Small workshops and assembly lines need a table-top six-axis collaborative robot arm. It will pick and place, drive screws and fit parts beside people, without a fence. The operator owns the arm and pays for its repairs, so a failed joint must be exchanged on site. One person should be able to carry the arm to another bench. No cable may hang outside it between table and tool. If power fails, the arm must hold its load, and a trapped person must be able to push it away by hand.

The maker builds small robots, with hand assembly at benches. Its tool room can look after at most 15 dedicated moulds and dies for this arm.

| Need | Target or limit |
|---|---|
| Volume | 2,000 a year |
| Payload | 3 kg, centre up to 100 mm from the tool face |
| Reach | 500 mm from the base axis, tool face down at table level |
| Joint speed | 180°/s for the first three axes, 360°/s for the wrist |
| Travel | ±300°; elbow ±140°; last axis endless |
| Repeatability | ±0.05 mm |
| Push felt at the tool | 5 N |
| Sinking at power loss, from rest | 20 mm at most |
| Mass | 12.5 kg at most |
| Space on the table | 160 x 160 mm, with connector, without cable |
| Running life | 20,000 h at 70 % of worst holding torque and 120°/s |
| Joint exchange | under 1 h, hand tools |
| Surroundings | indoors, 5 to 40 °C, IP54 |
| Supply, given | 48 V from a separate box, limited to 5 A; typical draw 100 W |
| Table, given | four M6 on Ø110; two 5 mm pins 108 mm apart, on a line 10 mm behind the centre |
| Tool, given | ISO 9409-1-50-4-M6; 8-pin M8 socket, 24 V, 0.6 A |
| Safety | ISO 10218-1, ISO/TS 15066 |

## Design

**Reach, and the torque it costs**

I give the upper arm 243.55 mm and the forearm 213.2 mm between axes. The wrist adds 85.35 mm outward, and axis 5 lies 131.05 mm beside the base axis. With the tool face down at table level, the face reaches √(538² + 131²) = 554 mm.

The worst load stands 100 mm off the face with the arm level. Its lever from axis 4 is √(85.35² + 192.1²) = 210 mm. The 3 kg, or 29.4 N, then ask 6.2 N m of wrist 1, 12.5 N m of the elbow and 19.6 N m of the shoulder. With the arm's own weight I estimate 6.9, 19 and 38 N m; with the load at the tool face, 4.6, 17 and 36.

**Drives in the joints, arms side by side**

Motors in the foot with belts would lighten the arm. But the elbow's 19 N m on a 60 mm pulley is 19/0.03 = 630 N of belt pull, and changing one belt would open the whole arm. I put a complete drive in each joint.

Upper arm and forearm in one plane could not fold past each other. I set them 120 and 27 mm beside the base axis, which leaves 34.5 mm between the plain tubes. Wrist 2 still swings in the upper arm's plane, and ends the fold. Its port and the shoulder's have radii that add up to 74.5 mm, and axis 4 comes that near the upper arm's line at 213.2 x sin 20.5° = 74.7 mm, just short of 160° of elbow travel.

Six joint sizes would need 20 moulds and dies: six each for housings, caps and bands, and two for the elbow bend. Three sizes, Ø86, Ø75 and Ø63, keep within the limit.

**Gear and motor for each axis**

One arcminute of play in a planetary gear moves a tool at 500 mm by 0.15 mm, three times the repeatability limit. I choose 100:1 strain wave gears, at an assumed efficiency of 0.7.

- Base and shoulder: size 20, rated 40 N m. The 0.6 N m motor gives 0.6 x 100 x 0.7 = 42 N m. The shoulder needs 38; size 17, at 24, would fail.
- Elbow: size 17, rated 24 N m, with 29 N m from the motor. It needs 19; size 14, at 7.8, would fail.
- Wrists: size 14, rated 7.8 N m, with 9.8 N m from the motor. Wrist 1 needs 6.9.

The motors turn at 3,000 rpm, and at 6,000 in the wrists. Peak torques are 56, 28 and 12 N m.

One crossed roller bearing carries each output. At the shoulder's peak torque, tilting alone loads the base's bearing with 2 x 56/0.068 = 1.6 kN, to be confirmed with the supplier. The gear's cup reaches into this bearing; one behind the other, they would lengthen every joint by 7 mm or more.

**Holding the load, yet letting go of a person**

A spring drops a pin between the teeth of a star on the motor shaft. A pin that locked the shaft solid would put the stop's full shock into the gear, so the star slips between bronze linings. In the large joints it slips at 130 N x 0.3 x 2 faces x 8.55 mm = 0.67 N m, which is 67 N m at the joint against 38 asked. Elbow and wrists hold 41 and 18 N m against 19 and 7.

Pushed from outside, the large joint gives way at 67/0.7 = 96 N m, or 190 N at half a metre. The solenoid takes 4 W to lift the pin and 0.5 W to hold it, which limits heat under the cap.

At power loss the star may turn one tooth pitch: 60° at the motor is 0.6° at the joint, and the wrists' 90° is 0.9°. Shoulder, elbow and two wrist axes add up to 7.0 + 4.4 + 3.3 + 3.0 = 18 mm.

**Knowing position and touch**

Each joint has an absolute encoder on the motor and another on the output. Two processors compare them, and either can stop the joint.

Motor current alone is too coarse for a 5 N push: 30 % of the elbow's 19 N m is lost in friction, worth 13 N at the load. A force sensor therefore sits behind the tool face, with three gauged beams 6 x 7 mm in 7075-T6. I estimate 41 MPa in them under the rated load and 70 at the wrist's peak torque, against an endurance near 100; this is still to be tested.

**Structure: stiffness sets the tubes**

The upper tube is 6061-T6, Ø64 with a Ø56 bore. Under 38 N m its 132 mm between seams bend by ML/EI = 0.2 mrad, about 0.1 mm at the load. A Ø40 tube with the same 4 mm wall would bend 4.6 times as much. The forearm tube is Ø53 with a Ø46 bore.

Every seam is a spigot with radial screws, clocked by a dowel. The forearm's root takes the elbow's 28 N m in bending: 2 x 28/(16 x 0.028) = 125 N on the most loaded of 16 M2.5 screws. Eight would carry twice that.

The foot is Ø128 to surround the given Ø110 bolt circle. The shoulder's peak puts 2 x 56/(4 x 0.055) = 510 N on a table bolt.

**Making 2,000 arms a year**

- Housings, six per arm, are die cast in A380, with 1° draft and 0.6 mm of stock on machined seats. Bearing and gear seats must run true within 0.01 mm, so they are turned in one chucking.
- The elbow bend is gravity cast in A356 over a sand core, because a steel core cannot be drawn round its curved hollow. Its wall is 5.5 mm between the seams.
- Caps are moulded in PC-ABS with 1.8 mm walls. Bands are moulded in NBR.
- Foot, tubes and shafts are round, so they are turned. Output flanges, hubs and motor shafts are C45; the output shaft is hardened 420 stainless, ground for its seal.
- Flat pieces are cut from sheet.

Gears, motors, bearings, seals, encoder rings, solenoids and connectors are bought.

**Wires through turning joints**

Two supply wires and a data pair run from board to board through the hollow output shafts. They are gripped on the axis at both ends, so the twist spreads evenly. In the wrists 360° over 88 mm is 4,090° per metre, 93 % of the 4,400 I assume the wire bears. The last axis has a slip ring.

The box's 5 A limit guards the wires up to the elbow. A 2.5 A fuse guards those beyond it, and a 1.6 A fuse on each wrist board guards the thin wires after that. At the wrists the incoming and outgoing plugs are of different series, so they cannot be swapped.

**Building up, and exchanging a joint**

Each joint is built on the bench: stator, rotor and bearing plate first, then gear and output, then brake, board and cover plate. The brake's slip is measured and set with a shim. The tested joints are stacked from the foot upward, and each plug is passed through the next port's window, or joined to its pair in the forearm, before the seam closes. The pair in the foot is joined from below. The caps follow, and the foot plate goes on last.

To exchange a joint, the operator rolls back two bands, takes out 16 to 20 radial screws and parts the wiring plugs, which lie under caps, in the foot, in an opened seam or on the tool board. For the base joint the foot must also be unbolted from the table and its plate taken off. The elbow takes longer: its plug lies at the forearm's root, so three bands and 32 screws must come off. Repairs inside a joint belong on a bench.

**Check against the brief**

- Volume: the processes suit it; bench assembly is to be tested. Dedicated tools: met, 12: four housing dies, three cap moulds, three band moulds, the bend's mould and its core box.
- Payload: not shown yet, as the margins rest on estimated weights and an assumed efficiency. The shoulder runs at 95 % of its gear's rating and wrist 1 at 88 %. The shoulder's motor gives 90 % of its torque before any seal drag, so continuous lifting is to be tested. Before release the arm must be weighed and the gear's efficiency measured; if the margins prove too thin, the shoulder needs a stronger motor or gear. Beyond 100 mm the load must fall, to 2.3 kg at 150 mm.
- Reach: met, 554 mm.
- Speed: 180 and 360°/s by design, for each axis alone; to be tested under load. With several axes lifting at once the supply falls short, as the last but one point shows.
- Travel: met at the joints, ±360°, elbow about ±159°, last axis endless. There are no hard stops, the table blocks the shoulder's downward swing, and in some wrist poses the arm touches itself earlier, so the controller must guard this.
- Repeatability and the 5 N push: to be tested.
- Sinking: missed by calculation. The 18 mm leave out the slip after the catch, in the shoulder alone about 7.0 x 38/(96 - 38) = 4.6 mm, which makes 22 mm against 20. The stars need more teeth, which the model does not have yet; then it is to be tested, since the pin needs time to fall.
- Pushing free: missed at the worst place. Sideways it takes 190 N at half a metre, but lifting a fully loaded arm there takes (96 + 38)/0.5 = 268 N, which is hard for one person, and nearer the base it takes more. Before release, base, shoulder and elbow need a way to lift their brake pins by hand with the caps on, without letting the arm drop on the person. The model does not have this yet. Until this is built in and tested with 3 kg aboard, the arm must not work beside people.
- Mass: met, 11 kg.
- Table space: met, 128 x 140 mm.
- Life: to be tested. The shoulder gear, the worst, gives 7,000 x (40/26.6)³ = 23,800 h at 2,000 rpm, but bearings, twisted wires, seals and slip ring are unproven. Brake linings wear, and 0.1 mm costs an estimated 10 to 17 % of holding torque. Once a month the controller therefore stands the empty arm upright, drops one pin at a time and turns that motor against it with 0.5 N m, in the elbow with 0.3 and in the wrists with 0.12. That is 50, 30 and 12 N m at the joint against 38, 19 and 7 asked. If a star slips, its joint goes to the bench.
- Joint exchange, IP54, temperature and typical draw: to be tested.
- Supply voltage, table and tool interfaces, and no cable outside: met. The 5 A limit is missed when shoulder, elbow and wrist 1 lift the level arm at full speed: (38 x 3.14 + 19 x 3.14 + 6.9 x 6.28)/0.7 = 318 W, or 6.6 A, before motor losses. The controller must cap the joints' combined power, to be tested with all axes moving. Whether the buyer takes slower combined moves or gives a stronger box, which would also need heavier wires and plugs as far as the elbow, is still to be asked.
- Safety standards: to be assessed and tested on the finished arm.

design.py (build123d, millimetres) builds the pieces and their assembly, and ends with product, the parts list, where each made piece names the folder of its shop programs. Its other words: bodies: what moves as one, the first standing still; joins: how the copies of a body hold; joints: a tree, each at 0 in the pose drawn; stops: copies that meet at the end of a range; couples: gears, screws, belts and cables; springs: their two ends; order: each copy with the way it comes from, and how far; show: about six seconds of the product at work; stands: false if it is held, hung or bolted down; mounted: what a wall, door or bench holds; yearly: how many are made in a year; spec: the ratings, loads, sizes and flows of such a product; drives: what moves each axis; tools: tool points with their payload; harnesses: wires and cables with their ends, holds and runs, cut to length; tolerances: datums, sizes and fits that matter, by piece. Part 1 of 3:

FILE: design.py
import math
from collections import defaultdict
from dataclasses import dataclass, replace
from functools import cache

from build123d import *


# ---------------------------------------------------------------- axes and pose
SHOULDER_HEIGHT = 151.85
UPPER_ARM = 243.55
FOREARM = 213.2
WRIST_OFFSET = 131.05  # base axis to axis 5, sideways
WRIST_LENGTH = 85.35  # axis 4 to axis 6
TOOL_LENGTH = 92.1  # axis 5 to the tool face
UPPER_OFFSET = 120  # the upper tube's plane beside the base axis
FORE_OFFSET = 27  # the forearm's
LARGE_DROP, WRIST_DROP = 60.35, 42  # from where two axes cross to the joint's seam
UPPER_ANGLE, FORE_ANGLE, WRIST_ANGLE, TOOL_DIP = 36, 143, 180, 43

# ---------------------------------------------------------------- sizes that all joints share
FIT = 0.04  # play of a spigot, off the shaft
PRESS = 0.01  # a ground shaft's excess in a bearing
FRONT_BAND = (-0.005, 0)  # of the front motor bearing's seat, where the gear pushes harder than the wave washer
SNUG = 0.01  # play of the seats that centre the gear
BOND = 0.05  # play of a bonded seat
LEAD = 0.4  # lead-in chamfer
STOCK = 0.6  # machining stock on castings
DRAFT = 1
PITCH = {2: 0.4, 2.5: 0.45, 3: 0.5, 4: 0.7, 6: 1}
CLEAR = {2: 2.4, 2.5: 2.9, 3: 3.4, 4: 4.5, 6: 6.6}
SUNK_HEAD, SUNK_RIM = {2.5: 4, 3: 5}, 0.3  # small-head countersunk screws, which fit under the bands: across the head, and its plain rim over the cone
SUNK_HOLE, SINK = {2.5: 2.7, 3: 3.2}, {m: head + 2 * SUNK_RIM for m, head in SUNK_HEAD.items()}  # ISO 273 fine, sunk to the head's whole height
KEY_SUNK = 0.5  # a seam's clocking pin ends so far under the band
BAND_SEAT, BAND_LAP = 0.6, 0.9  # a band lies in a seat, and laps over its seam
RUN_GAP, WEAR_T, COLLAR_T, COLLAR_IN = 1.5, 1.4, 1.2, 2  # the running gap at a joint's output, and what lies in it
WALL = 3.4  # housing wall at the rim
LIP_H, LIP_IN, STEP_H, STEP_IN = 2, 2, 0.8, 0.8  # the cap seats on the rim; a step centres it, and carries its seal round the lip
CAP_SEAL, CAP_GROOVE = (1.2, 2.2), (1.35, 2.3)  # wide and high
CAP_WALL, CAP_FLOOR, CAP_WASHER, BEAD_H, BEAD_OUT = 1.8, 1.5, 0.5, 3.8, 0.4
WELL_H, WELL_DRAFT = 6, 3
POST_ANGLES, POST_IN, POST_M, POST_STUD = (52, 180, 308), 7, 2.5, 5
POST_AF, SLIM_AF = 5, 4  # standoffs; the slim ones leave room for a nut driver beside the wall
RIB_ANGLES, RIB_W, PLATE_M, PLATE_SCREW = (36, 150, 210, 324), 5, 2.5, 8
WINDOW_W, WINDOW_R, WINDOW_SILL, NOTCH_W = 18, 3, 5, 9  # ways for the bus with its plug, and for the motor leads
WEB = 6  # between gear and motor; the gear's screw holes end blind in it
MAIN_Z, MAIN_W, SHIM_T = 6.5, 8, 0.3  # crossed roller bearing
NUT_PITCH, NUT_Z, THREAD_END, RELIEF_W, NUT_NOTCH = 1, 1.7, 5, 2, (4, 1)
SEAL_W, OUTPUT_SEAL_W, BALL_W, WAVE_H = 3, 4, 5, 0.8
WASHER_T, FOIL_T, PILOT_H, DOWEL_D, DOWEL_L = 1, 0.15, 2, 3, 6
HUB_WALL, CLAMP_T, TUBE_SEAT = 1.5, 3.5, 8  # the hub's least wall; the cup clamp's tapped flange, and its seat for the output shaft
SEAL_LEAD, END_LAND = 20, 0.25  # the output shaft's cone for the inner seal, and what it leaves of the end face
PLATE_T, PLATE_SPIGOT = 4, 1.5
NOSE_L, CUFF_WALL, BUSH_L, BUSH_PRESS, BUSH_PLAY = 4.5, 1.5, 3, 0.05, 0.07  # the motor shaft's ends; the bush has this play once it is pressed in
STAR_T, STAR_PLAY, TOOTH_ROOT, TOOTH_TIP, TOOTH_GAP, CLIP_T = 1, 0.2, 7, 3, 0.6, 1
LINING_T, LINING_W, LINING_Z, FLAT_DEPTH = 0.5, 3, 0.5, 0.5  # the brake's bronze linings, keyed on two flats of the motor shaft
PIN_R, PIN_ANGLE, PIN_D, STEM_D, CATCH_D, CATCH_H, PIN_STROKE = 20.5, 134, 3, 2, 7, 2, 2
GUIDE_D, GUIDE_TOP, GUIDE_PLAY = 7, 0.5, 0.2  # the brake pin's bush in the bearing plate
CORE, CORE_PLAY, KNOB = (4, 6), 0.5, (5, 1)  # the plunger's core, and the knob that lifts it by hand
SOLENOID, SOLENOID_SCREWS, SOLENOID_LUGS = (11, 17, 12), ((0, -6.2), (0, 6.2)), ((4.4, -2.8), (4.4, 2.8))
COIL_OHMS = 36  # of the brake's solenoid
BOARD_T, BOARD_POST, BOARD_PIN, BOARD_PIN_ANGLES = 1.6, 8, (2, 14), (100, 196)
PEG_D, PEG_Y = 3, -1.7  # the peg of the elbow's lying Micro-Fit socket
RING_D, READ_R, READ_GAP = 29, 11.2, 1.3  # nonius rings; 0.4 of air over a reader 0.9 high
TRACK_T, GRUB_M, GRUB_L, GRUB_TIP, GRUB_DOWN, GRUB_ANGLE = 1.4, 2, 3, 1, 1.6, 170  # output encoder ring; its set screw looks out over the low side of the rim
COVER_T, COVER_R, ARM_W, EYE_D = 1.5, 14.3, 3.5, 6
GROMMET_HOLE, GROMMET_BORE, GROMMET_D, GROMMET_LIP, LINER_T, LINER_PRESS = 4.5, 1.7, 6.5, 0.7, 0.25, 0.1
SHANK_L, GRIP_L = 4, 1.5  # the wire bush: its bonded shank, and the tip that grips the bus
RATIO, EFFICIENCY = 100, 0.7


@dataclass(eq=False)
class Size:
    """One size of joint. Its z runs from the output seam toward the cap, its x out of the side port."""

    name: str
    d: float  # housing and seam
    drop: float  # output seam to the port's axis
    port: float  # joint axis to the port's seam
    top: float  # port's axis to the cap's top
    rim: float  # port's axis to the middle of the slanted rim
    slope: float  # of the rim
    blend: float  # between barrel and port
    band: float  # width of the rubber band on a seam
    band_t: float
    band_bore: float
    well_d: float  # screw wells in the cap
    spigot: tuple  # diameter, length
    seam: tuple  # screws: count, thread, length, distance from the seam
    main_bore: float  # crossed roller bearing
    hub: tuple  # z of its underside, floor
    flange: tuple  # screws: count, thread, length, circle
    gear: tuple  # frame size, outside, width, length of the cup up to the circular spline
    spline: tuple  # screws: count, thread, length, circle
    boss: tuple  # of the cup: diameter, thickness, bore
    cup: tuple  # screws: count, thread, length, circle
    motor: tuple  # outside, stack, end winding, inside, rotor bore, slots, poles
    collar: tuple  # of the motor shaft, under the rotor: thickness, and how far the rotor passes the stack
    ball: tuple  # motor bearing: number, bore, outside
    seat: tuple  # motor shaft's ends: diameter, circlip groove, excess in the cam (the middle of ISO 286 p5, in an H6 bore)
    disc: tuple  # two disc springs in series: outside, thickness, free and fitted height of one, newtons
    shim: float  # over the disc springs: the middle one of its set
    teeth: int  # of the brake star
    tube: tuple  # output shaft: diameter, wall
    ring_hub: float  # height of the output encoder's ring with its hub
    nose: float  # of the wire bush, past the output flange
    flats: tuple  # x at which bearing plate and board stop short, for the wires and the bus's plug
    posts: tuple  # standoffs under and over the cover plate
    plugs: tuple  # on the board: bus from the port, bus in the shaft, motor
    torque: tuple  # N m: motor, gear's rating for 7000 h at 2000 rpm, the joint's peak
    speed: float
    grams: tuple  # circular spline, flexspline, wave generator, stator, rotor, main bearing

    def __post_init__(s):
        s.r = s.d / 2
        s.band_r = s.band_bore / 2
        s.main_r = s.main_bore / 2 + MAIN_W
        s.journal_r = s.main_bore / 2 + 2.5
        s.seal_r = s.journal_r + 3.5
        s.nut_r = s.main_r + NUT_PITCH
        s.pitch_r = s.gear[0] * 2.54 / 2
        s.room_r = min(s.pitch_r + 1.5, s.main_bore / 2 - HUB_WALL)  # in the hub, round the cup
        s.floor_z = sum(s.hub)
        s.cup_z = s.floor_z + WASHER_T + 2 * FOIL_T
        s.clamp_z = s.cup_z + s.boss[1]
        s.tube_z = s.clamp_z + CLAMP_T - TUBE_SEAT
        s.gear_z = s.cup_z + s.gear[3]
        s.web_z = s.gear_z + s.gear[2]
        s.inlet_r = s.ball[2] / 2 - 1.5  # input seal
        s.cam_r = (s.seat[0] + s.seat[2]) / 2
        s.cuff_r = s.seat[0] / 2 + PRESS + FIT / 2  # inner seal
        s.front_r = s.ball[2] / 2 + SNUG  # the front bearing is bonded, and takes the gear's thrust both ways
        s.front_z = s.web_z + 1.3 + SEAL_W
        s.rotor_z = s.front_z + BALL_W + 0.7 + s.collar[0]
        s.stack_z = s.rotor_z + s.collar[1]
        s.stack_top = s.stack_z + s.motor[1]
        s.motor_r = s.motor[0] / 2
        s.barrel_r = min(s.motor_r + 2.5, s.r - POST_IN - 1.5)  # round the stator, clear of the standoffs' studs
        s.rear_z = s.stack_top + s.motor[2] - 0.8
        s.plate_top = s.rear_z + BALL_W + WAVE_H + 1.5
        s.plate_z = s.plate_top - PLATE_T
        s.lining_z = s.plate_top + LINING_Z
        s.star_z = s.lining_z + LINING_T
        s.disc_z = s.star_z + STAR_T + LINING_T
        s.shim_z = s.disc_z + 2 * s.disc[3]
        s.clip_z = s.shim_z + s.shim
        s.star_r = math.ceil(s.disc[0]) / 2 + 0.5
        s.board_z = s.plate_top + BOARD_POST
        s.shaft_top = s.board_z - READ_GAP
        s.board_top = s.board_z + BOARD_T
        s.ring_z = s.board_top + READ_GAP
        s.tube_top = s.ring_z + s.ring_hub
        s.cover_z = s.board_top + s.posts[0]
        s.cover_top = s.cover_z + COVER_T
        s.well_z = s.cover_top + s.posts[1]
        s.cap_z = s.drop + s.top
        s.flat_x, s.edge_x = s.flats
        s.riser_x = s.flat_x + 3  # where the bus from the side port rises past the board
        s.pin_spots = [polar(s.r - POST_IN, a) for a in BOARD_PIN_ANGLES]
        s.post_spots = [polar(s.r - POST_IN, a) for a in POST_ANGLES]
        s.rib_spots = [polar(s.motor_r + 3.5, a) for a in RIB_ANGLES]
        s.dowel_spot = polar(s.flange[3] / 2, 180 / s.flange[0])
        s.brake = Rot(0, 0, PIN_ANGLE) * Pos(PIN_R, 0, 0)


def polar(r, angle):
    return r * math.cos(math.radians(angle)), r * math.sin(math.radians(angle))


# Brakes: each clutch is set on a torque gauge by the choice of its shim, to 0.67, 0.41 and 0.18 N m +-10 % (130, 90 and 44 N at a dry friction of 0.3).
LARGE = Size("Large", d=86, drop=LARGE_DROP, port=UPPER_OFFSET - LARGE_DROP, top=54, rim=39, slope=8, blend=8, band=7, band_t=2.1, band_bore=83.1, well_d=7.5,
             spigot=(78, 8), seam=(10, 3, 8, 4), main_bore=60, hub=(-1, 7), flange=(8, 4, 12, 42),
             gear=(20, 70, 7.5, 21.3), spline=(12, 3, 12, 62), boss=(32, 4.3, 16), cup=(8, 3, 16, 24),
             motor=(60, 13, 4.5, 43, 33, 18, 20), collar=(1.5, 2), ball=(6803, 17, 26), seat=(14, 13.4, 0.022), disc=(23.7, 0.5, 1, 0.7, 130), shim=0.4, teeth=6,
             tube=(10, 1), ring_hub=16, nose=10, flats=(32, 32),
             posts=(19, 5), plugs=((25.5, 9), (1.5, 29), (26.5, -9)), torque=(0.6, 40, 56), speed=180, grams=(130, 56, 84, 175, 66, 95))
ELBOW = Size("Elbow", d=75, drop=51, port=52, top=49, rim=33, slope=10, blend=7, band=7, band_t=1.9, band_bore=72.3, well_d=7,
             spigot=(67, 8), seam=(8, 3, 8, 4), main_bore=50, hub=(-3, 6), flange=(6, 4, 10, 34),
             gear=(17, 60, 6.5, 21.4), spline=(12, 3, 10, 54), boss=(27.2, 3.6, 11), cup=(6, 3, 14, 19),
             motor=(50, 14, 4, 35, 26, 18, 20), collar=(1.5, 2), ball=(6802, 15, 24), seat=(12, 11.5, 0.022), disc=(21.8, 0.45, 0.9, 0.65, 90), shim=0.5, teeth=6,
             tube=(8, 1), ring_hub=4.2, nose=7, flats=(27, 27),
             posts=(8, 5), plugs=((20.5, 12), (1.5, 24), (20.5, -14.5)), torque=(0.42, 24, 28), speed=180, grams=(75, 30, 45, 125, 50, 80))
WRIST = Size("Wrist", d=63, drop=WRIST_DROP, port=WRIST_LENGTH - WRIST_DROP, top=42.5, rim=25.5, slope=14, blend=6, band=5.5, band_t=1.6, band_bore=60.5, well_d=6.5,
             spigot=(56, 8), seam=(8, 2.5, 8, 3), main_bore=40, hub=(-5, 4.7), flange=(6, 3, 6, 30),
             gear=(14, 50, 6, 18.5), spline=(6, 3, 10, 44), boss=(23, 3, 11), cup=(6, 3, 12, 17),
             motor=(42, 10, 3.6, 27.5, 19, 12, 14), collar=(0.8, 0), ball=(6801, 12, 21), seat=(10, 9.6, 0.018), disc=(18.8, 0.35, 0.7, 0.5, 44), shim=0.5, teeth=4,
             tube=(6, 0.7), ring_hub=4.2, nose=7, flats=(22, 21.3),
             posts=(7, 5), plugs=((18.1, 8.8), (3, 19.5), (18.1, -7.6)), torque=(0.14, 7.8, 12), speed=360, grams=(45, 18, 27, 72, 22, 66))
LONG_WRIST = replace(WRIST, port=WRIST_OFFSET - FORE_OFFSET - WRIST.drop)  # wrist 2 has the longer port
FORE_ROOT = replace(WRIST, spigot=(WRIST.spigot[0], 12), seam=(16, *WRIST.seam[1:]))  # this seam carries the elbow's 28 N m, 125 N a screw

# ---------------------------------------------------------------- foot, tubes, bend
FOOT_D, FOOT_RIM, FOOT_CONE = 128, 19, 78
FOOT_H = SHOULDER_HEIGHT - LARGE.drop
FOOT_BORE, FOOT_PLATE_D, FOOT_PLATE_T, FOOT_SCREWS = 72, 92, 2.5, (4, 3, 8, 83)
FOOT_SPOTS = [polar(FOOT_SCREWS[3] / 2, 360 * (k + 0.5) / FOOT_SCREWS[0]) for k in range(FOOT_SCREWS[0])]  # clear of the connector's wire way
FOOT_SEAL, FOOT_CORD, FOOT_REBATE = 73, 1.5, 1.2  # O-ring over the foot plate
BOLT_PCD, BOLT_M, POCKET_D, POCKET_Z = 110, 6, 11, 12
BLUNT_D, BLUNT_Z = 8, 26.5  # the pockets' lower lips are blunted
FOOT_PIN_D, FOOT_PIN_AT, FOOT_PIN_DEPTH, FOOT_SLOT = 5, (54, 10), 8.5, 7
INLET_Z, INLET_Y, INLET_M, INLET_PITCH, INLET_THREAD, INLET_SPOT = 15, 61, 16, 1.5, 9, 22
UPPER_D, FORE_D = 64, 53
UPPER_BORE, FORE_BORE = 56, 46
BEND_PORT = 57  # elbow axis to the forearm's seam
BEND_DROP = UPPER_OFFSET - FORE_OFFSET - ELBOW.drop
BEND_WALL = 5.5
UPPER_L = UPPER_ARM - LARGE.port - ELBOW.port
FORE_L = FOREARM - BEND_PORT - WRIST.port

# ---------------------------------------------------------------- tool end, in wrist 3's coordinates
FACE_Z = WRIST.drop - TOOL_LENGTH
TOOL_PCD, TOOL_M, TOOL_THREAD, TOOL_PIN, TOOL_RECESS, TOOL_DEPTH = 50, 6, 6, 6, 31.5, 6.2  # ISO 9409-1-50-4-M6
SENSOR_TOP, SENSOR_Z, SENSOR_GAP, SENSOR_BORE, SKIRT_R, SKIRT_GAP = -12, -19, 0.5, 18, 30, 0.3
BEAM_ANGLES, BEAM_W, BEAM_ROOT, SLOT_R, SLOT_W = (60, 180, 300), 6, 15, 26, 3
SENSOR_M, SENSOR_SCREW, SENSOR_R = 2.5, 12, 22
SENSOR_SPOTS = [polar(SENSOR_R, a) for a in range(30, 360, 60)]
SENSOR_PINS = [polar(SENSOR_R, a) for a in (0, 120)]  # two dowels: the tool flange fits one way only
TOOL_BORE, LAND_R, TOOL_SEAL_R, TOOL_SEAL, TOOL_GROOVE = 39, 24.5, 27.75, (1.7, 3), (2, 1.6)
TOOL_BOARD_D, TOOL_POST, TOOL_POST_SPOTS = 38, 6, [polar(15.5, a) for a in (0, 120, 240)]
TOOL_BOARD_Z = SENSOR_Z - TOOL_POST - BOARD_T
SOCKET_Z, SOCKET_X, SOCKET_M, SOCKET_PITCH, SOCKET_THREAD, SOCKET_SPOT = -34, 30.5, 8, 0.5, 8, 11
TOOL_PLUG = (8.5, 0)
TOOL_PINS = (("AI0", "white", 0), ("AI1", "brown", 0), ("DI1", "green", 0), ("DI0", "yellow", 0), ("+24V", "grey", 0.6), ("DO1", "pink", 0.3), ("DO0", "blue", 0.3), ("GND", "red", 0.6))
SLEEVE = (3.5, 4.7, 3.5)  # drives the slip ring's stem, and gives where the two are out of line
SLIP_D, SLIP_H, SLIP_STEM_D, SLIP_STEM, SLIP_LUG, SLIP_SPOTS = 13, 6, 3.6, 4, 1.5, ((0, -8.7), (0, 8.7))

UP = (Align.CENTER, Align.CENTER, Align.MIN)
DOWN = (Align.CENTER, Align.CENTER, Align.MAX)
OUTWARD = (Align.MIN, Align.CENTER)


# ---------------------------------------------------------------- sketches and patterns
def section(*corners):
    """Half section of a round piece. A corner is (r, z), (r, z, chamfer) or (r, z, 0, fillet radius)."""
    with BuildSketch(Plane.XZ) as half:
        with BuildLine():
            Polyline([c[:2] for c in corners], close=True)
        make_face()
        for r, z, *edge in corners:
            if edge:
                corner = half.vertices().sort_by_distance((r, z, 0))[0]
                chamfer(corner, edge[0]) if edge[0] else fillet(corner, edge[1])
    return half.sketch


def ring(inner, outer, low, high):
    return section((inner, low), (outer, low), (outer, high), (inner, high))


def lean(depth):
    return depth * math.tan(math.radians(DRAFT))


def spots(screws):
    count, _, _, circle = screws
    return [polar(circle / 2, 360 * k / count) for k in range(count)]


def rim_plane(s, up=0):
    return Plane(Pos(0, 0, s.drop + s.rim + up) * Rot(0, -s.slope, 0))


def port_seam(s):
    """A seam's z points out of its socket."""
    return Pos(s.port, 0, s.drop) * Rot(0, 90, 0)


def seam_screws(s, seam=Location()):
    count, _, _, back = s.seam
    return [seam * Rot(0, 0, 360 * (k + 0.5) / count) * Pos(s.r - BAND_SEAT, 0, -back) * Rot(0, 90, 0) for k in range(count)]


def seam_key(s, seam=Location()):
    """Outer end of the dowel in a spigot that enters the socket's one notch."""
    return seam * Pos(s.r - BAND_SEAT - KEY_SUNK, 0, -s.seam[3]) * Rot(0, 90, 0)


def notch_depth(s):
    return s.seam[3] + DOWEL_D / 2 + 0.3


def drilled(m, reach):
    """Depth of the full diameter of a blind tapped hole that a screw reaches so far into."""
    return reach + 3.2 * PITCH[m]


@cache
def tapped(m, reach):
    """A blind tapped hole down from z = 0: the thread, and the tap drill's run-out."""
    core, thread, depth = (m - PITCH[m]) / 2, reach + 1.6 * PITCH[m], drilled(m, reach)
    with BuildPart() as hole:
        revolve(section((0, 0), (m / 2, 0), (m / 2, -thread), (core, -thread), (core, -depth), (0, -depth - 0.6 * core)), Axis.Z)
    return hole.part


@cache
def dowel_hole(reach):
    """A blind hole down from z = 0, reamed for a pressed dowel."""
    bore, core = DOWEL_D / 2 - PRESS, DOWEL_D / 2 - 0.1
    with BuildPart() as hole:
        revolve(section((0, 0), (bore, 0), (bore, -reach - 0.3), (core, -reach - 0.3), (core, -reach - 1), (0, -reach - 1 - 0.6 * core)), Axis.Z)
    return hole.part


@cache
def socket(s):
    """What is cut from the female side of a seam: the bore, the band's seat, the clocking notch, and holes sunk to the heads' whole height."""
    bore, m = s.spigot[0] / 2, s.seam[1]
    mouth, hole = SINK[m] / 2, SUNK_HOLE[m] / 2
    with BuildPart() as sink:
        revolve(section((0, 0.1), (mouth + 0.1, 0.1), (hole, hole - mouth), (hole, -4), (0, -4)), Axis.Z)
    with BuildPart() as cut:
        revolve(section((0, 0), (0, -s.spigot[1] - 0.5), (bore, -s.spigot[1] - 0.5), (bore, 0, LEAD), (s.r - BAND_SEAT, 0),
                        (s.r - BAND_SEAT, -s.band), (s.r + 2, -s.band), (s.r + 2, 3), (0, 3)), Axis.Z)
        with Locations(*seam_screws(s)):
            add(sink.part)
        Box(s.r + 1, DOWEL_D + FIT, notch_depth(s), align=(Align.MIN, Align.CENTER, Align.MAX))
    return cut.part


# ---------------------------------------------------------------- housing and cap
@cache
def housing_skin(s):
    """Barrel and side port with their blend, up to the slanted rim."""
    with BuildPart() as skin:
        with Locations(Pos(0, 0, RUN_GAP - STOCK) * Rot(0, 0, 180)):
            Cylinder(s.r, s.cap_z + s.blend, align=UP)
        with BuildSketch(Plane.XZ):
            with Locations((0, s.drop)):
                Polygon((0, 0), (s.port + STOCK, 0), (s.port + STOCK, s.r + 0.1), (0, s.r - 1), align=None)
        revolve(axis=Axis((0, 0, s.drop), (1, 0, 0)))
        fillet(skin.edges().filter_by(GeomType.BSPLINE), s.blend)
        split(bisect_by=rim_plane(s), keep=Keep.BOTTOM)
    return skin.part


def rim_disc(s, r, low, high):
    """A drafted disc between two planes along the rim."""
    z = s.drop + s.rim
    with BuildPart() as disc:
        revolve(section((0, z - 20), (r + lean(20), z - 20), (r - lean(20), z + 20), (0, z + 20)), Axis.Z)
        split(bisect_by=rim_plane(s, low), keep=Keep.TOP)
        split(bisect_by=rim_plane(s, high), keep=Keep.BOTTOM)
    return disc.part


def rim_lip(s):
    with BuildPart() as lip:
        add(rim_disc(s, s.r - STEP_IN, -1, STEP_H))
        add(rim_disc(s, s.r - LIP_IN, 0, LIP_H))
    return lip.part


@cache
def gear_room(s):
    """The casting's hollow on the output side"""
    seat, ledge, pilot = s.main_r - STOCK, MAIN_Z + MAIN_W - STOCK, s.web_z - PILOT_H
    room, spline, roof = s.main_r - 1.3, s.gear[1] / 2 - STOCK, s.web_z - STOCK
    with BuildPart() as hollow:
        revolve(section((0, 0), (seat + lean(ledge), 0), (seat, ledge), (room, ledge), (room - lean(pilot - ledge), pilot, 0, 0.8),
                        (spline, pilot), (spline - 0.1, roof), (s.pitch_r + 1, roof), (s.pitch_r + 0.5, s.web_z + 1, 0, 0.8),
                        (s.inlet_r - STOCK, s.web_z + 1), (s.inlet_r - STOCK - 0.1, s.front_z + STOCK), (0, s.front_z + STOCK)), Axis.Z)
    return hollow.part


@cache
def motor_room(s):
    """The casting's hollow on the cap side, round the stator's barrel and its ribs"""
    floor, top, hub_top = s.web_z + WEB, s.plate_z + STOCK, s.front_z + BALL_W
    wall, barrel, hub = s.r - WALL, s.barrel_r, s.ball[2] / 2
    with BuildPart() as hollow:
        revolve(section((0, s.cap_z), (wall + lean(s.top - s.rim), s.cap_z), (wall - lean(s.drop + s.rim - floor), floor, 0, 1.2),
                        (barrel + lean(top - floor), floor, 0, 1.2), (barrel, top), (s.motor_r - STOCK + lean(top - s.stack_z), top),
                        (s.motor_r - STOCK, s.stack_z + STOCK), (s.motor_r - 0.8, s.stack_z), (s.motor_r - 1, floor, 0, 0.8),
                        (hub + 2.7, floor, 0, 0.8), (hub + 2.5, hub_top), (hub - STOCK + 0.15, hub_top),
                        (hub - STOCK, s.front_z + STOCK), (0, s.front_z + STOCK)), Axis.Z)
        for angle in RIB_ANGLES:
            with BuildSketch(Plane.XY.offset(top)):
                with Locations(Rot(0, 0, angle) * Pos(s.motor_r + 1, 0)):
                    Rectangle(s.r - s.motor_r, RIB_W, align=OUTWARD)
            extrude(amount=top - floor + 1, dir=(0, 0, -1), taper=-DRAFT, mode=Mode.SUBTRACT)
        with BuildSketch(Plane.YZ.offset(s.motor_r - 3)):  # notch for the motor leads
            with Locations((0, s.stack_top)):
                Polygon((-NOTCH_W / 2, 0), (NOTCH_W / 2, 0), (NOTCH_W / 2 + 1, 12), (-NOTCH_W / 2 - 1, 12), align=None)
        extrude(amount=6.5)
    return hollow.part


@cache
def port_room(s):
    """The casting's hollow in the side port, with the wires' window into the motor side"""
    mouth, back = s.spigot[0] / 2 - STOCK + 0.15, 0.6 * s.r
    with BuildPart() as hollow:
        with Locations(port_seam(s) * Pos(0, 0, 1)):
            Cone(mouth - lean(s.port + 1 - back), mouth, s.port + 1 - back, align=DOWN)
        Cylinder(s.r - 0.5, s.cap_z, align=UP, rotation=(0, 0, 180), mode=Mode.SUBTRACT)
        with BuildSketch(Plane.YZ.offset(s.r)):
            with Locations((0, s.drop - WINDOW_SILL)):
                RectangleRounded(WINDOW_W, WINDOW_SILL + mouth - 1.3, WINDOW_R, align=(Align.CENTER, Align.MIN))
        extrude(amount=WALL + 2.5, dir=(-1, 0, 0), taper=3)
    return hollow.part


def housing_casting(s):
    with BuildPart() as casting:
        add(housing_skin(s))
        add(rim_lip(s))
        for room in (gear_room, motor_room, port_room):
            add(room(s), mode=Mode.SUBTRACT)
    return casting.part


def gear_bores(s):
    """Bearing seat, the circular spline's pilot and the input seal's seat"""
    seat, ledge, pilot = s.main_r + SNUG / 2, MAIN_Z + MAIN_W, (s.gear[1] + SNUG) / 2
    return [(seat + LEAD, THREAD_END + RELIEF_W), (seat, THREAD_END + RELIEF_W + LEAD), (seat, ledge), (pilot + LEAD, ledge),
            (pilot + LEAD, s.web_z - PILOT_H), (pilot, s.web_z - PILOT_H + LEAD), (pilot, s.web_z), (s.inlet_r + LEAD, s.web_z),
            (s.inlet_r + LEAD, s.web_z + 1), (s.inlet_r, s.web_z + 1 + LEAD), (s.inlet_r, s.front_z + 1)]


def make_housing(s):
    """The seats of main bearing, circular spline and front motor bearing run true to each other within 0.01, the stator's within 0.02."""
    stator, ball, hub_top = s.motor_r + BOND / 2, s.front_r, s.front_z + BALL_W
    with BuildPart() as housing:
        add(housing_casting(s))
        revolve(section((0, 0), (s.r + 1, 0), (s.r + 1, RUN_GAP), (s.nut_r, RUN_GAP, 0.2), (s.nut_r, THREAD_END), (s.nut_r + 0.2, THREAD_END),
                        (s.nut_r + 0.2, THREAD_END + RELIEF_W), *gear_bores(s), (0, s.front_z + 1)), Axis.Z, mode=Mode.SUBTRACT)
        revolve(section((0, s.front_z), (ball, s.front_z), (ball, hub_top - LEAD), (ball + 1, hub_top + 1 - LEAD), (ball + 1, s.stack_z), (stator, s.stack_z),
                        (stator, s.plate_z, LEAD), (s.r - WALL - 0.5, s.plate_z), (s.r - WALL - 0.5, s.plate_top), (0, s.plate_top)), Axis.Z, mode=Mode.SUBTRACT)
        with Locations(port_seam(s)):
            add(socket(s), mode=Mode.SUBTRACT)
        with Locations(*[Pos(x, y, s.web_z) * Rot(180, 0, 0) for x, y in spots(s.spline)]):
            add(tapped(s.spline[1], s.spline[2] - s.gear[2]), mode=Mode.SUBTRACT)
        with Locations(*[(x, y, s.plate_z) for x, y in s.rib_spots]):
            add(tapped(PLATE_M, PLATE_SCREW - PLATE_T), mode=Mode.SUBTRACT)
    return housing.part


def cap_dome(s, wall):
    """The cap's crown, rounded edge and drafted side, so far under its surface."""
    side, top, low = s.r - 0.6 - wall, s.cap_z - wall, s.drop + s.rim - 15
    with BuildPart() as dome:
        revolve(section((0, low), (side + lean(15), low), (side - lean(s.top - s.rim - 3), top - 2.8 + wall / 4, 0, 4 - wall),
                        (s.r - 10.5, top, 0, 6), (0, top)), Axis.Z)
        split(bisect_by=rim_plane(s, -wall), keep=Keep.TOP)
    return dome.part


def cap_wells(s, floor, wall=0):
    """The screws' wells, which run out through the cap's rounded edge, with so much wall round them."""
    with BuildPart() as wells:
        with BuildSketch():
            for spot, angle in zip(s.post_spots, POST_ANGLES):
                SlotCenterPoint(polar(s.r, angle), spot, s.well_d + 0.2 + 2 * wall)
        extrude(amount=WELL_H, taper=WELL_DRAFT)
        mirror(about=Plane.XY.offset((floor + WELL_H) / 2), mode=Mode.REPLACE)
    return wells.part


def cap_outside(s):
    with BuildPart() as outside:
        add(cap_dome(s, 0))
        add(rim_disc(s, s.r + BEAD_OUT, 0, BEAD_H))
        add(cap_wells(s, s.well_z + CAP_FLOOR), mode=Mode.SUBTRACT)
    return outside.part


def cap_inside(s):
    with BuildPart() as inside:
        add(cap_dome(s, CAP_WALL))
        add(cap_wells(s, s.well_z, CAP_WALL), mode=Mode.SUBTRACT)
        with Locations(*[(x, y, s.well_z) for x, y in s.post_spots]):
            Cone(CLEAR[POST_M] / 2 + 0.05, CLEAR[POST_M] / 2, CAP_FLOOR, align=UP)
        add(rim_disc(s, s.r - LIP_IN + CAP_GROOVE[0], -CAP_WALL, CAP_GROOVE[1]))
    return inside.part


def make_cap(s):
    with BuildPart() as cap:
        add(cap_outside(s))
        add(cap_inside(s), mode=Mode.SUBTRACT)
    return cap.part


def make_band(s):
    """Drawn as moulded, 2% under its seat's size."""
    with BuildPart() as band:
        revolve(ring(s.band_r, s.band_r + s.band_t, -s.band, BAND_LAP), Axis.Z)
    return band.part


def wear_ring_section(s):
    return ring(s.r - COLLAR_IN + 0.1, s.r - BAND_SEAT, 0, WEAR_T)


def make_wear_ring(s):
    with BuildPart() as wear:
        revolve(wear_ring_section(s), Axis.Z)
    return wear.part


# ---------------------------------------------------------------- a joint's output side
def output_flange_section(s, stock=0):
    spigot, low, collar, hub = (s.spigot[0] - FIT) / 2, -s.spigot[1], s.r - COLLAR_IN, (s.main_bore + FIT) / 2
    bore = s.cup[3] / 2 + s.cup[1] + 0.5  # round the cup screws' heads
    return section((bore, low, LEAD), (spigot, low, LEAD), (spigot, 0), (collar, 0), (collar, COLLAR_T), (s.journal_r + stock, COLLAR_T),
                   (s.journal_r + stock, MAIN_Z - SHIM_T, LEAD + stock), (hub, MAIN_Z - SHIM_T, LEAD), (hub, s.hub[0]), (bore, s.hub[0]))


def make_output_flange(s):
    with BuildPart() as flange:
        revolve(output_flange_section(s), Axis.Z)
        with Locations(*spots(s.flange)):
            Hole(CLEAR[s.flange[1]] / 2)
        with Locations(s.dowel_spot):
            Hole(DOWEL_D / 2 + 0.01)
        with Locations(*seam_screws(s)):
            add(tapped(s.seam[1], s.seam[2]), mode=Mode.SUBTRACT)
        with Locations(seam_key(s)):
            add(dowel_hole(DOWEL_L), mode=Mode.SUBTRACT)
    return flange.part


def output_hub_section(s, stock=0):
    """The bore for the cup clamp's pilot is ground in one holding with the bearing's seat."""
    seat, lip, bore = (s.main_bore + PRESS) / 2 + stock, MAIN_Z + MAIN_W, s.boss[2] / 2 - stock
    return section((bore, s.hub[0]), (seat, s.hub[0], 0.6 + stock), (seat, lip), (s.journal_r, lip), (s.journal_r, lip + 1.5, LEAD),
                   (s.room_r, lip + 1.5, LEAD), (s.room_r, s.floor_z, 0, 0.8), (bore, s.floor_z, LEAD + stock))


def make_output_hub(s):
    with BuildPart() as hub:
        revolve(output_hub_section(s), Axis.Z)
        with Locations(*spots(s.flange)):
            Hole(s.flange[1] / 2)
        with Locations(*spots(s.cup)):
            Hole(CLEAR[s.cup[1]] / 2)
        with Locations(s.dowel_spot):
            Hole(DOWEL_D / 2 - PRESS)
    return hub.part


def make_race_shim(s):
    """Its thickness is picked to the bearing's measured width: it sets the clamp on the inner ring, and the running gap."""
    return make_ring(s.main_bore + 0.4, 2 * s.journal_r, SHIM_T)


def cup_clamp_section(s, stock=0):
    pilot, seat, bore = (s.boss[2] - SNUG) / 2 + stock, s.tube[0] / 2 - PRESS - stock, s.tube[0] / 2 - s.tube[1]
    low, top = -s.spigot[1], s.clamp_z + CLAMP_T
    return section((bore, low, 0.3), (pilot, low, 0.6 + stock), (pilot, s.clamp_z), (s.boss[0] / 2, s.clamp_z, LEAD), (s.boss[0] / 2, top, LEAD),
                   (seat, top, 0.3 + stock), (seat, s.tube_z), (bore, s.tube_z))


def make_cup_clamp(s):
    """The output shaft's flange. It lies inside the gear's cup and takes the cup screws; its pilot centres cup and hub."""
    with BuildPart() as clamp:
        revolve(cup_clamp_section(s), Axis.Z)
        with Locations(*spots(s.cup)):
            Hole(s.cup[1] / 2)
    return clamp.part


def seal_cone(s):
    """The output shaft's lead-in for the inner seal: radius at the end face, length."""
    rise = s.tube[1] - END_LAND
    return s.tube[0] / 2 - rise, rise / math.tan(math.radians(SEAL_LEAD))


def output_shaft_section(s):
    outer, inner, (tip, cone) = s.tube[0] / 2, s.tube[0] / 2 - s.tube[1], seal_cone(s)
    return section((inner, s.tube_z), (tip, s.tube_z), (outer, s.tube_z + cone), (outer, s.tube_top, 0.3), (inner, s.tube_top, 0.2))


def make_output_shaft(s):
    """Hardened and ground for the inner seal, and pressed home on the cup clamp's ledge. It guards the wires, and carries the output encoder's ring."""
    with BuildPart() as shaft:
        revolve(output_shaft_section(s), Axis.Z)
    return shaft.part


def bearing_nut_section(s):
    stop = NUT_Z + OUTPUT_SEAL_W
    return section((s.seal_r, NUT_Z, 0.3), (s.nut_r, NUT_Z, 0.6), (s.nut_r, THREAD_END + 0.9, 0.6), (s.main_r - 0.3, THREAD_END + 0.9),
                   (s.main_r - 0.3, MAIN_Z), (s.seal_r - 1, MAIN_Z), (s.seal_r - 1, stop), (s.seal_r, stop))


def make_bearing_nut(s):
    with BuildPart() as nut:
        revolve(bearing_nut_section(s), Axis.Z)
        with BuildSketch(Plane.XY.offset(NUT_Z)):  # notches for the socket
            with PolarLocations(s.main_r, 4):
                Rectangle(8, NUT_NOTCH[0])
        extrude(amount=NUT_NOTCH[1], mode=Mode.SUBTRACT)
    return nut.part


def make_cup_washer(s, thickness=WASHER_T):
    with BuildPart() as washer:
        with BuildSketch():
            Circle(s.boss[0] / 2)
            Circle(s.boss[2] / 2 + 0.15, mode=Mode.SUBTRACT)
            with Locations(*spots(s.cup)):
                Circle(CLEAR[s.cup[1]] / 2, mode=Mode.SUBTRACT)
        extrude(amount=thickness)
    return washer.part


# ---------------------------------------------------------------- a joint's motor side
def motor_shaft_section(s, stock=0):
    bore, bush, seat, journal = s.tube[0] / 2 + 0.5, s.tube[0] / 2 + 1, s.seat[0] / 2, (s.ball[1] + PRESS) / 2 + stock
    rotor, ledge, low, cam = (s.motor[4] - BOND) / 2, s.ball[1] / 2 + 1.2, s.gear_z - NOSE_L, s.cam_r + stock
    collar, end = s.rotor_z - s.collar[0], s.stack_top + s.collar[1]
    return section((bore, low, 0.2), (cam, low, 0.3 + stock), (cam, s.web_z), (journal, s.web_z, 0.3 + stock), (journal, s.front_z + BALL_W),
                   (ledge, s.front_z + BALL_W), (ledge, collar), (rotor + 1.2, collar), (rotor + 1.2, s.rotor_z),
                   (rotor, s.rotor_z), (rotor, end, LEAD), (ledge, end), (ledge, s.rear_z), (journal, s.rear_z),
                   (journal, s.lining_z, 0.2 + stock), (seat - FIT / 2, s.lining_z), (seat - FIT / 2, s.shaft_top, 0.2),
                   (bush, s.shaft_top, 0.2), (bush, s.shaft_top - BUSH_L), (bore, s.shaft_top - BUSH_L))


def clip_grooves(s):
    return [(s.gear_z - CLIP_T, s.gear_z + 0.1), (s.clip_z - 0.1, s.clip_z + CLIP_T)]  # DIN 471


def make_motor_shaft(s):
    """The input seal's track is induction hardened and ground."""
    with BuildPart() as shaft:
        revolve(motor_shaft_section(s), Axis.Z)
        for low, high in clip_grooves(s):
            revolve(ring(s.seat[1] / 2, s.seat[0], low, high), Axis.Z, mode=Mode.SUBTRACT)
        with BuildSketch(Plane.XY.offset(s.lining_z)):  # flats for the brake's linings
            with PolarLocations(s.seat[0] / 2 - FLAT_DEPTH, 2, 90):
                Rectangle(2, s.seat[0], align=OUTWARD)
        extrude(amount=BOARD_POST, mode=Mode.SUBTRACT)
    return shaft.part


def motor_shaft_bands(s):
    """Both press seats grip at their loosest too: the cam's carries motor and brake, the front bearing's the gear's thrust toward the encoder."""
    cam = {"at": [s.cam_r, 0, (s.gear_z + s.web_z) / 2], "size": "js5", "ra": 0.4}
    front = {"at": [(s.ball[1] + PRESS) / 2, 0, s.front_z + BALL_W / 2], "size": FRONT_BAND, "ra": 0.4}
    return {"features": [cam] if s is WRIST else [cam, front]}


def seal_cuff_section(s):
    return ring(s.cuff_r, s.seat[0] / 2 + CUFF_WALL, 0, SEAL_W + NOSE_L - CLIP_T)


def make_seal_cuff(s):
    """Bonded on the motor shaft's nose; its lip seal runs on the output shaft, and keeps the gear's grease out of the gap between the two."""
    with BuildPart() as cuff:
        revolve(seal_cuff_section(s), Axis.Z)
    return cuff.part


def bearing_plate_section(s):
    seat, spigot, edge, under = (s.ball[2] + SNUG) / 2, s.motor_r + BOND / 2 - SNUG, s.r - WALL - 1, s.plate_z - PLATE_SPIGOT
    roof = s.rear_z + BALL_W + WAVE_H
    return section((seat, s.rear_z, LEAD), (seat + 2.3, s.rear_z), (seat + 2.3, under), (spigot, under, LEAD), (spigot, s.plate_z),
                   (edge, s.plate_z, LEAD), (edge, s.plate_top, LEAD), (seat - 2, s.plate_top), (seat - 2, roof), (seat, roof))


def make_bearing_plate(s):
    with BuildPart() as plate:
        revolve(bearing_plate_section(s), Axis.Z)
        split(bisect_by=Plane.YZ.offset(s.flat_x), keep=Keep.BOTTOM)
        with Locations(*[(x, y, s.plate_top) for x, y in s.rib_spots]):
            Hole(CLEAR[PLATE_M] / 2)
        with Locations(*[(x, y, s.plate_top) for x, y in s.post_spots]):
            Hole(POST_M / 2)
        with Locations(s.brake * Pos(0, 0, s.plate_top)):
            Hole(GUIDE_D / 2 - PRESS)
        with Locations(*[(x, y, s.plate_top) for x, y in s.pin_spots]):  # two dowels locate the board, and with it encoders and solenoid
            Hole(BOARD_PIN[0] / 2 - PRESS)
    return plate.part


def make_brake_star(s):
    """Light, so that the pin can stop it dead at full speed: 0.03 J in the large joints, 0.07 J in the wrists."""
    root, tip = s.star_r - 1, PIN_R - PIN_D / 2 - TOOTH_GAP
    with BuildPart() as star:
        with BuildSketch() as outline:
            Circle(s.star_r)
            with PolarLocations(0, s.teeth):
                Polygon((root, -TOOTH_ROOT / 2), (tip, -TOOTH_TIP / 2), (tip, TOOTH_TIP / 2), (root, TOOTH_ROOT / 2), align=None)
            fillet(outline.vertices(), 0.6)
            Circle((s.seat[0] + STAR_PLAY) / 2, mode=Mode.SUBTRACT)
        extrude(amount=STAR_T)
    return star.part


def make_brake_lining(s):
    """One on each face of the star. They turn with the shaft, so that neither its shoulder nor springs and circlip are rubbed."""
    bore = s.seat[0] + STAR_PLAY
    with BuildSketch() as keyed:
        Circle(bore / 2)
        Rectangle(2 * bore, bore - 2 * FLAT_DEPTH, mode=Mode.INTERSECT)
    with BuildPart() as lining:
        with BuildSketch():
            Circle(s.seat[0] / 2 + LINING_W)
            add(keyed.sketch, mode=Mode.SUBTRACT)
        extrude(amount=LINING_T)
    return lining.part


def make_drive_board(s):
    with BuildPart() as board:
        with BuildSketch():
            Circle(s.r - WALL - 0.8)
            with Locations((s.edge_x, 0)):
                Rectangle(s.r, s.d, align=OUTWARD, mode=Mode.SUBTRACT)
            Circle(s.tube[0] / 2 + 0.7, mode=Mode.SUBTRACT)
            with Locations(*s.post_spots):
                Circle(CLEAR[POST_M] / 2, mode=Mode.SUBTRACT)
            with Locations(*s.pin_spots):
                Circle((BOARD_PIN[0] + BOND) / 2, mode=Mode.SUBTRACT)
            if s is ELBOW:
                with Locations(Pos(s.plugs[0]) * Pos(0, PEG_Y)):
                    Circle(PEG_D / 2, mode=Mode.SUBTRACT)
            with Locations(s.brake):
                Circle(CATCH_D / 2 + 0.3, mode=Mode.SUBTRACT)
                with Locations(*SOLENOID_SCREWS):
                    Circle(1.1, mode=Mode.SUBTRACT)
                with Locations(*SOLENOID_LUGS):
                    Circle(0.45, mode=Mode.SUBTRACT)
        extrude(amount=BOARD_T)
    return board.part


def make_cover_plate(s):
    """Keeps the wires off the encoder ring; its grommet grips this joint's bus on the axis."""
    with BuildPart() as cover:
        with BuildSketch() as outline:
            Circle(COVER_R)
            for spot in s.post_spots:
                SlotCenterPoint((spot[0] / 2, spot[1] / 2), spot, ARM_W)
            with Locations(*s.post_spots):
                Circle(EYE_D / 2)
            fillet([v for v in outline.vertices() if abs(v.Y) > 1 and math.hypot(v.X, v.Y) < COVER_R + 1], 1.5)
            Circle(GROMMET_HOLE / 2, mode=Mode.SUBTRACT)
            with Locations(*s.post_spots):
                Circle(CLEAR[POST_M] / 2, mode=Mode.SUBTRACT)
            if s is WRIST:
                with Locations(*SLIP_SPOTS):
                    Circle(CLEAR[2] / 2, mode=Mode.SUBTRACT)
        extrude(amount=COVER_T)
    return cover.part


# ---------------------------------------------------------------- foot, tubes and bend
FOOT_SEAM = Pos(0, 0, FOOT_H) * Rot(0, 0, -90)
INLET = Pos(0, INLET_Y, INLET_Z) * Rot(-90, 0, 0)
BOLT_ANGLES = range(45, 360, 90)
BOLT_SPOTS = [polar(BOLT_PCD / 2, a) for a in BOLT_ANGLES]
BEND_SEAM = Pos(BEND_PORT, 0, -BEND_DROP) * Rot(0, 90, 0)


def foot_section():
    s, bore, recess = LARGE, FOOT_BORE / 2, FOOT_PLATE_D / 2 + 0.2
    floor, ledge, rebate = FOOT_H - s.spigot[1] - 0.5, FOOT_PLATE_T + 0.5, FOOT_SEAL / 2 + FOOT_CORD
    return section((recess, 0, LEAD), (FOOT_D / 2, 0, 0.6), (FOOT_D / 2, FOOT_RIM, 0, 12), (s.r, FOOT_CONE, 0, 20), (s.r, FOOT_H - s.band),
                   (s.r - BAND_SEAT, FOOT_H - s.band), (s.r - BAND_SEAT, FOOT_H), (s.spigot[0] / 2, FOOT_H, LEAD), (s.spigot[0] / 2, floor),
                   (bore, floor), (bore, ledge + FOOT_REBATE), (rebate, ledge + FOOT_REBATE), (rebate, ledge), (recess, ledge))

def make_foot():
    x, y = FOOT_PIN_AT
    with BuildPart() as foot:
        revolve(foot_section(), Axis.Z)
        with Locations(FOOT_SEAM):
            add(socket(LARGE), mode=Mode.SUBTRACT)
        with Locations(*[(*spot, POCKET_Z) for spot in BOLT_SPOTS]):
            Cylinder(POCKET_D / 2, FOOT_H, align=UP, mode=Mode.SUBTRACT)
            Hole(CLEAR[BOLT_M] / 2)
        with BuildSketch(*[Plane.YZ.rotated((0, 0, a)).offset(BOLT_PCD / 2) for a in BOLT_ANGLES]):
            with Locations((0, BLUNT_Z + BLUNT_D)):
                SlotOverall(2 * BLUNT_D, BLUNT_D, 90)
        extrude(amount=POCKET_D, mode=Mode.SUBTRACT)
        with BuildSketch():  # hole and slot for the table's pins
            with Locations((x, y)):
                Circle(FOOT_PIN_D / 2 + 0.01)
            with Locations((-x, y)):
                SlotOverall(FOOT_SLOT, FOOT_PIN_D + 0.02)
        extrude(amount=FOOT_PIN_DEPTH, mode=Mode.SUBTRACT)
        with Locations(*[Pos(*spot, FOOT_PLATE_T + 0.5) * Rot(180, 0, 0) for spot in FOOT_SPOTS]):
            add(tapped(FOOT_SCREWS[1], FOOT_SCREWS[2] - FOOT_PLATE_T), mode=Mode.SUBTRACT)
        with Locations(INLET):
            Cylinder(INLET_SPOT / 2, 10, align=UP, mode=Mode.SUBTRACT)
            Cylinder(INLET_M / 2, INLET_THREAD + 3, align=DOWN, mode=Mode.SUBTRACT)
            Cylinder((INLET_M - INLET_PITCH) / 2, INLET_Y, align=DOWN, mode=Mode.SUBTRACT)
    return foot.part


def make_foot_plate():
    m = FOOT_SCREWS[1]
    with BuildPart() as plate:
        Cylinder(FOOT_PLATE_D / 2, FOOT_PLATE_T, align=UP)
        with Locations(*[(*spot, FOOT_PLATE_T) for spot in FOOT_SPOTS]):
            CounterSinkHole(SUNK_HOLE[m] / 2, SINK[m] / 2, counter_sink_angle=90)
    return plate.part


def far_seam(length):
    return Pos(0, 0, length) * Rot(180, 0, 0)


FORE_END = far_seam(FORE_L) * Rot(0, 0, 180)


def tube_section(near, far, length, d, bore, flares):
    """A tube that flares to a spigot at each end. flares: the land and the cone's end, from each seam."""
    (land, cone), (far_land, far_cone) = flares
    low, high, mouth = -near.spigot[1], length + far.spigot[1], near.spigot[0] / 2 - 5
    a, b = (near.spigot[0] - FIT) / 2, (far.spigot[0] - FIT) / 2
    seat = lambda s: [(s.r - BAND_SEAT, 0), (s.r - BAND_SEAT, BAND_LAP), (s.r, BAND_LAP)]
    widened = [(bore / 2, cone - 3), (mouth, land)] if mouth > bore / 2 else []
    return section((mouth, low, LEAD), (a, low, LEAD), (a, 0), *seat(near), (near.r, land, 0, 1.5), (d / 2, cone, 0, 3),
                   (d / 2, length - far_cone, 0, 3), (far.r, length - far_land, 0, 1.5), *[(r, length - z) for r, z in seat(far)[::-1]],
                   (b, length), (b, high, LEAD), (bore / 2, high, LEAD), *widened)


def upper_tube_section():
    return tube_section(LARGE, ELBOW, UPPER_L, UPPER_D, UPPER_BORE, ((4, 15), (3, 7)))


def forearm_tube_section():
    return tube_section(FORE_ROOT, WRIST, FORE_L, FORE_D, FORE_BORE, ((3, 7), (3, 7)))


def make_upper_tube():
    with BuildPart() as tube:
        revolve(upper_tube_section(), Axis.Z)
        with Locations(*seam_screws(LARGE), *seam_screws(ELBOW, far_seam(UPPER_L))):
            Hole(LARGE.seam[1] / 2, 12)
        with Locations(seam_key(LARGE), seam_key(ELBOW, far_seam(UPPER_L))):
            Hole(DOWEL_D / 2 - PRESS, 12)
    return tube.part


def make_forearm_tube():
    with BuildPart() as tube:
        revolve(forearm_tube_section(), Axis.Z)
        with Locations(*seam_screws(FORE_ROOT), *seam_screws(WRIST, FORE_END)):
            Hole(WRIST.seam[1] / 2, 12)
        with Locations(seam_key(FORE_ROOT), seam_key(WRIST, FORE_END)):
            Hole(DOWEL_D / 2 - PRESS, 12)
    return tube.part


def bend_body(wall, past):
    """The bend, so far under its surface: it narrows through a quarter turn, and runs straight on past each seam."""
    down, out = BEND_DROP - ELBOW.band, BEND_PORT - WRIST.band
    with BuildPart() as body:
        for angle in range(0, 91, 15):
            c, n = polar(1, angle)
            to_throat = Vector(ELBOW.r * c, 0, WRIST.r * n)
            with BuildSketch(Plane((out * (1 - c), 0, -ELBOW.band - down * n), x_dir=to_throat, z_dir=to_throat.rotate(Axis.Y, 90))):
                Circle(to_throat.length - wall)
        loft()
        for s, seam in ((ELBOW, Location()), (WRIST, BEND_SEAM * Rot(0, 0, 180))):
            with Locations(seam * Pos(0, 0, -s.band)):
                Cylinder(s.r - wall, s.band + past, align=UP)
    return body.part


def make_elbow_bend():
    with BuildPart() as bend:
        add(bend_body(0, 1))
        add(bend_body(BEND_WALL, 2), mode=Mode.SUBTRACT)
        add(socket(ELBOW), mode=Mode.SUBTRACT)
        with Locations(BEND_SEAM):
            add(socket(FORE_ROOT), mode=Mode.SUBTRACT)
    return bend.part


# ---------------------------------------------------------------- tool end
TOOL_SOCKET = Pos(-SOCKET_X, 0, SOCKET_Z) * Rot(0, -90, 0)
TOOL_SPOTS = [polar(TOOL_PCD / 2, a) for a in range(45, 360, 90)]
TOOL_PIN_SPOT = (-TOOL_PCD / 2, 0)


def sensor_section():
    s, bore = WRIST, WRIST.spigot[0] / 2
    return section((SENSOR_BORE / 2, SENSOR_Z, LEAD), (SKIRT_R - SKIRT_GAP, SENSOR_Z, LEAD), (SKIRT_R - SKIRT_GAP, -s.band), (s.r - BAND_SEAT, -s.band), (s.r - BAND_SEAT, 0),
                   (bore, 0, LEAD), (bore, SENSOR_TOP), (SENSOR_BORE / 2, SENSOR_TOP, LEAD))


def sensor_slot():
    """Middle line of the slot that frees a third of the hub: out beside one beam, round, and in beside the next."""
    aside = (BEAM_W + SLOT_W) / 2
    root, tip = [Vector(x, -aside).rotate(Axis.Z, BEAM_ANGLES[0]) for x in (BEAM_ROOT, math.sqrt(SLOT_R**2 - aside**2))]
    return [(root.X, -root.Y), (tip.X, -tip.Y), (tip.X, tip.Y), (root.X, root.Y)]


def make_sensor_body():
    """Force and torque sensor. 3 kg at 100 mm bend its beams' roots to 41 MPa, the wrist's peak torque to 70; anodised 7075 endures 100.
    The three gauged beams join the hub, which carries the tool flange, to the rim"""
    a, b, c, d = sensor_slot()
    with BuildSketch() as slot:
        with BuildLine(mode=Mode.PRIVATE) as middle:
            ThreePointArc(b, (SLOT_R, 0), c)
        SlotArc(middle.wire(), SLOT_W)
        for root, tip in ((a, b), (d, c)):
            SlotCenterPoint((Vector(root) + Vector(tip)) / 2, tip, SLOT_W)
    with BuildPart() as body:
        revolve(sensor_section(), Axis.Z)
        add(socket(WRIST), mode=Mode.SUBTRACT)
        with BuildSketch(Plane.XY.offset(SENSOR_Z)):
            with PolarLocations(0, len(BEAM_ANGLES)):
                add(slot.sketch)
        extrude(amount=SENSOR_TOP - SENSOR_Z, mode=Mode.SUBTRACT)
        with Locations(*SENSOR_SPOTS):
            Hole(CLEAR[SENSOR_M] / 2)
        with Locations(*SENSOR_PINS):
            Hole(DOWEL_D / 2 + SNUG)
        with Locations(*TOOL_POST_SPOTS):
            Hole(POST_M / 2)
    return body.part


def tool_flange_section():
    """Its skirt covers the sensor, up to the band."""
    top, floor = -WRIST.band - SKIRT_GAP, FACE_Z + 9
    return section((0, FACE_Z + TOOL_DEPTH), (TOOL_RECESS / 2, FACE_Z + TOOL_DEPTH), (TOOL_RECESS / 2, FACE_Z, 0.6), (WRIST.r, FACE_Z, 1),
                   (WRIST.r, top, 0.2), (SKIRT_R, top, LEAD), (SKIRT_R, SENSOR_Z), (TOOL_BORE / 2, SENSOR_Z, LEAD), (TOOL_BORE / 2, floor, 0, 1), (0, floor))


def make_tool_flange():
    back, (wide, deep) = SENSOR_Z - SENSOR_GAP, TOOL_GROOVE
    with BuildPart() as flange:
        revolve(tool_flange_section(), Axis.Z)
        revolve(ring(LAND_R, SKIRT_R, back, SENSOR_Z), Axis.Z, mode=Mode.SUBTRACT)
        revolve(ring(TOOL_SEAL_R - wide / 2, TOOL_SEAL_R + wide / 2, back - deep, back), Axis.Z, mode=Mode.SUBTRACT)
        with BuildSketch(Plane.XY.offset(back)):  # the beams stay free
            with PolarLocations(0, len(BEAM_ANGLES), BEAM_ANGLES[0]):
                Rectangle(SLOT_R, 2 * BEAM_W, align=OUTWARD)
        extrude(amount=SENSOR_GAP, mode=Mode.SUBTRACT)
        with Locations(*[(*spot, SENSOR_Z) for spot in SENSOR_SPOTS]):
            add(tapped(SENSOR_M, SENSOR_SCREW + SENSOR_Z - SENSOR_TOP), mode=Mode.SUBTRACT)
        with Locations(*[(*spot, SENSOR_Z) for spot in SENSOR_PINS]):
            add(dowel_hole(DOWEL_L / 2), mode=Mode.SUBTRACT)
        with Locations(*[Pos(*spot, FACE_Z) * Rot(180, 0, 0) for spot in TOOL_SPOTS]):
            add(tapped(TOOL_M, TOOL_THREAD), mode=Mode.SUBTRACT)
        with Locations((*TOOL_PIN_SPOT, FACE_Z)):
            Hole(TOOL_PIN / 2, TOOL_DEPTH + 0.6)
        with Locations(*[(*spot, FACE_Z) for spot in (*TOOL_SPOTS, TOOL_PIN_SPOT)]):
            Cone(TOOL_M / 2 + LEAD, TOOL_M / 2 - LEAD, 2 * LEAD, align=UP, mode=Mode.SUBTRACT)
        with Locations(TOOL_SOCKET):
            Cylinder(SOCKET_SPOT / 2, 5, align=UP, mode=Mode.SUBTRACT)
            Hole(SOCKET_M / 2, SOCKET_X / 2)
    return flange.part


def make_tool_board():
    with BuildPart() as board:
        Cylinder(TOOL_BOARD_D / 2, BOARD_T, align=UP)
        with Locations(*TOOL_POST_SPOTS):
            Hole(POST_M / 2 + 0.1)
    return board.part


# ---------------------------------------------------------------- bought parts
def make_ring(bore, outside, width):
    with BuildPart() as plain:
        revolve(ring(bore / 2, outside / 2, 0, width), Axis.Z)
    return plain.part


@cache
def make_screw(kind, m, length):
    r, tip = m / 2, [(m / 2, -length, 0.12 * m), (0, -length)]
    if kind == "cap":  # ISO 4762
        head, top = {2: 3.8, 2.5: 4.5, 3: 5.5, 4: 7}[m] / 2, m
        shape = [(head, top, 0.1 * m), (head, 0), (r, 0)]
    elif kind == "button":  # ISO 7380
        head, top = 0.94 * m, 0.56 * m
        shape = [(0.45 * m, top), (0.86 * m, 0.4 * top), (head, 0.15 * top), (head, 0), (r, 0)]
    else:
        head, top = SUNK_HEAD[m] / 2, 0
        shape = [(head, 0), (head, -SUNK_RIM), (r, r - head - SUNK_RIM)]
    with BuildPart() as screw:
        revolve(section((0, top), *shape, *tip), Axis.Z)
        with BuildSketch(Plane.XY.offset(top)):
            RegularPolygon((0.45 if kind == "cap" else 0.36) * m, 6)
        extrude(amount=-0.42 * m, mode=Mode.SUBTRACT)
    return screw.part


def make_nut():
    with BuildPart() as nut:  # ISO 4032 M2
        with BuildSketch():
            RegularPolygon(2, 6, major_radius=False)
            Circle(1, mode=Mode.SUBTRACT)
        extrude(amount=1.6)
    return nut.part


def post_depth(length):
    return min(length - 1, 5)


def make_standoff(length, flats=POST_AF):
    with BuildPart() as post:
        with BuildSketch():
            RegularPolygon(flats / 2, 6, major_radius=False)
        extrude(amount=length)
        Cylinder(POST_M / 2, POST_STUD, align=DOWN)
        with Locations((0, 0, length)):
            Hole(POST_M / 2, post_depth(length))
    return post.part


def make_dowel(d, length):
    with BuildPart() as pin:
        Cylinder(d / 2, length, align=UP)
        chamfer(pin.edges().filter_by(GeomType.CIRCLE), 0.1 * d)
    return pin.part


def make_main_ring(s, outer):
    """The row of crossed rollers is drawn as a ridge on the inner ring"""
    p, c, h = s.main_r - MAIN_W / 2, MAIN_W / 2, 2
    with BuildPart() as race:
        if outer:
            revolve(section((p + 0.25, 0), (s.main_r, 0, 0.5), (s.main_r, MAIN_W, 0.5), (p + 0.25, MAIN_W), (p + 0.25, c + h), (p + 0.25 + h, c), (p + 0.25, c - h)), Axis.Z)
        else:
            revolve(section((s.main_bore / 2, 0, 0.5), (p - 0.25, 0), (p - 0.25, c - h - 0.25), (p + h, c), (p - 0.25, c + h + 0.25), (p - 0.25, MAIN_W), (s.main_bore / 2, MAIN_W, 0.5)), Axis.Z)
    return race.part


def make_ball_ring(s, outer):
    """The row of balls is drawn as a ridge on the outer ring, in the inner ring's track"""
    edge, track = (s.ball[2] / 2, s.ball[1] / 2 + 1.47) if outer else (s.ball[1] / 2, s.ball[1] / 2 + 1.45)
    with BuildPart() as race:
        revolve(section((track, 0), (edge, 0, 0.3), (edge, BALL_W, 0.3), (track, BALL_W), (track, BALL_W - 1.8), (track - 0.7, BALL_W / 2), (track, 1.8)), Axis.Z)
    return race.part


def make_lip_seal(shaft_r, seat_r, width=SEAL_W):
    t = min(1, (seat_r - shaft_r) / 3)
    with BuildPart() as seal:
        revolve(section((shaft_r + 0.8 * t, 0), (seat_r, 0), (seat_r, width, 0.3), (seat_r - t, width), (seat_r - t, 1), (shaft_r + 1.4 * t, 1),
                        (shaft_r + 0.7 * t, width - 0.3), (shaft_r, width - 0.3), (shaft_r, width - 0.8)), Axis.Z)
    return seal.part


def make_inner_seal(s):
    return make_lip_seal(s.tube[0] / 2, s.cuff_r)
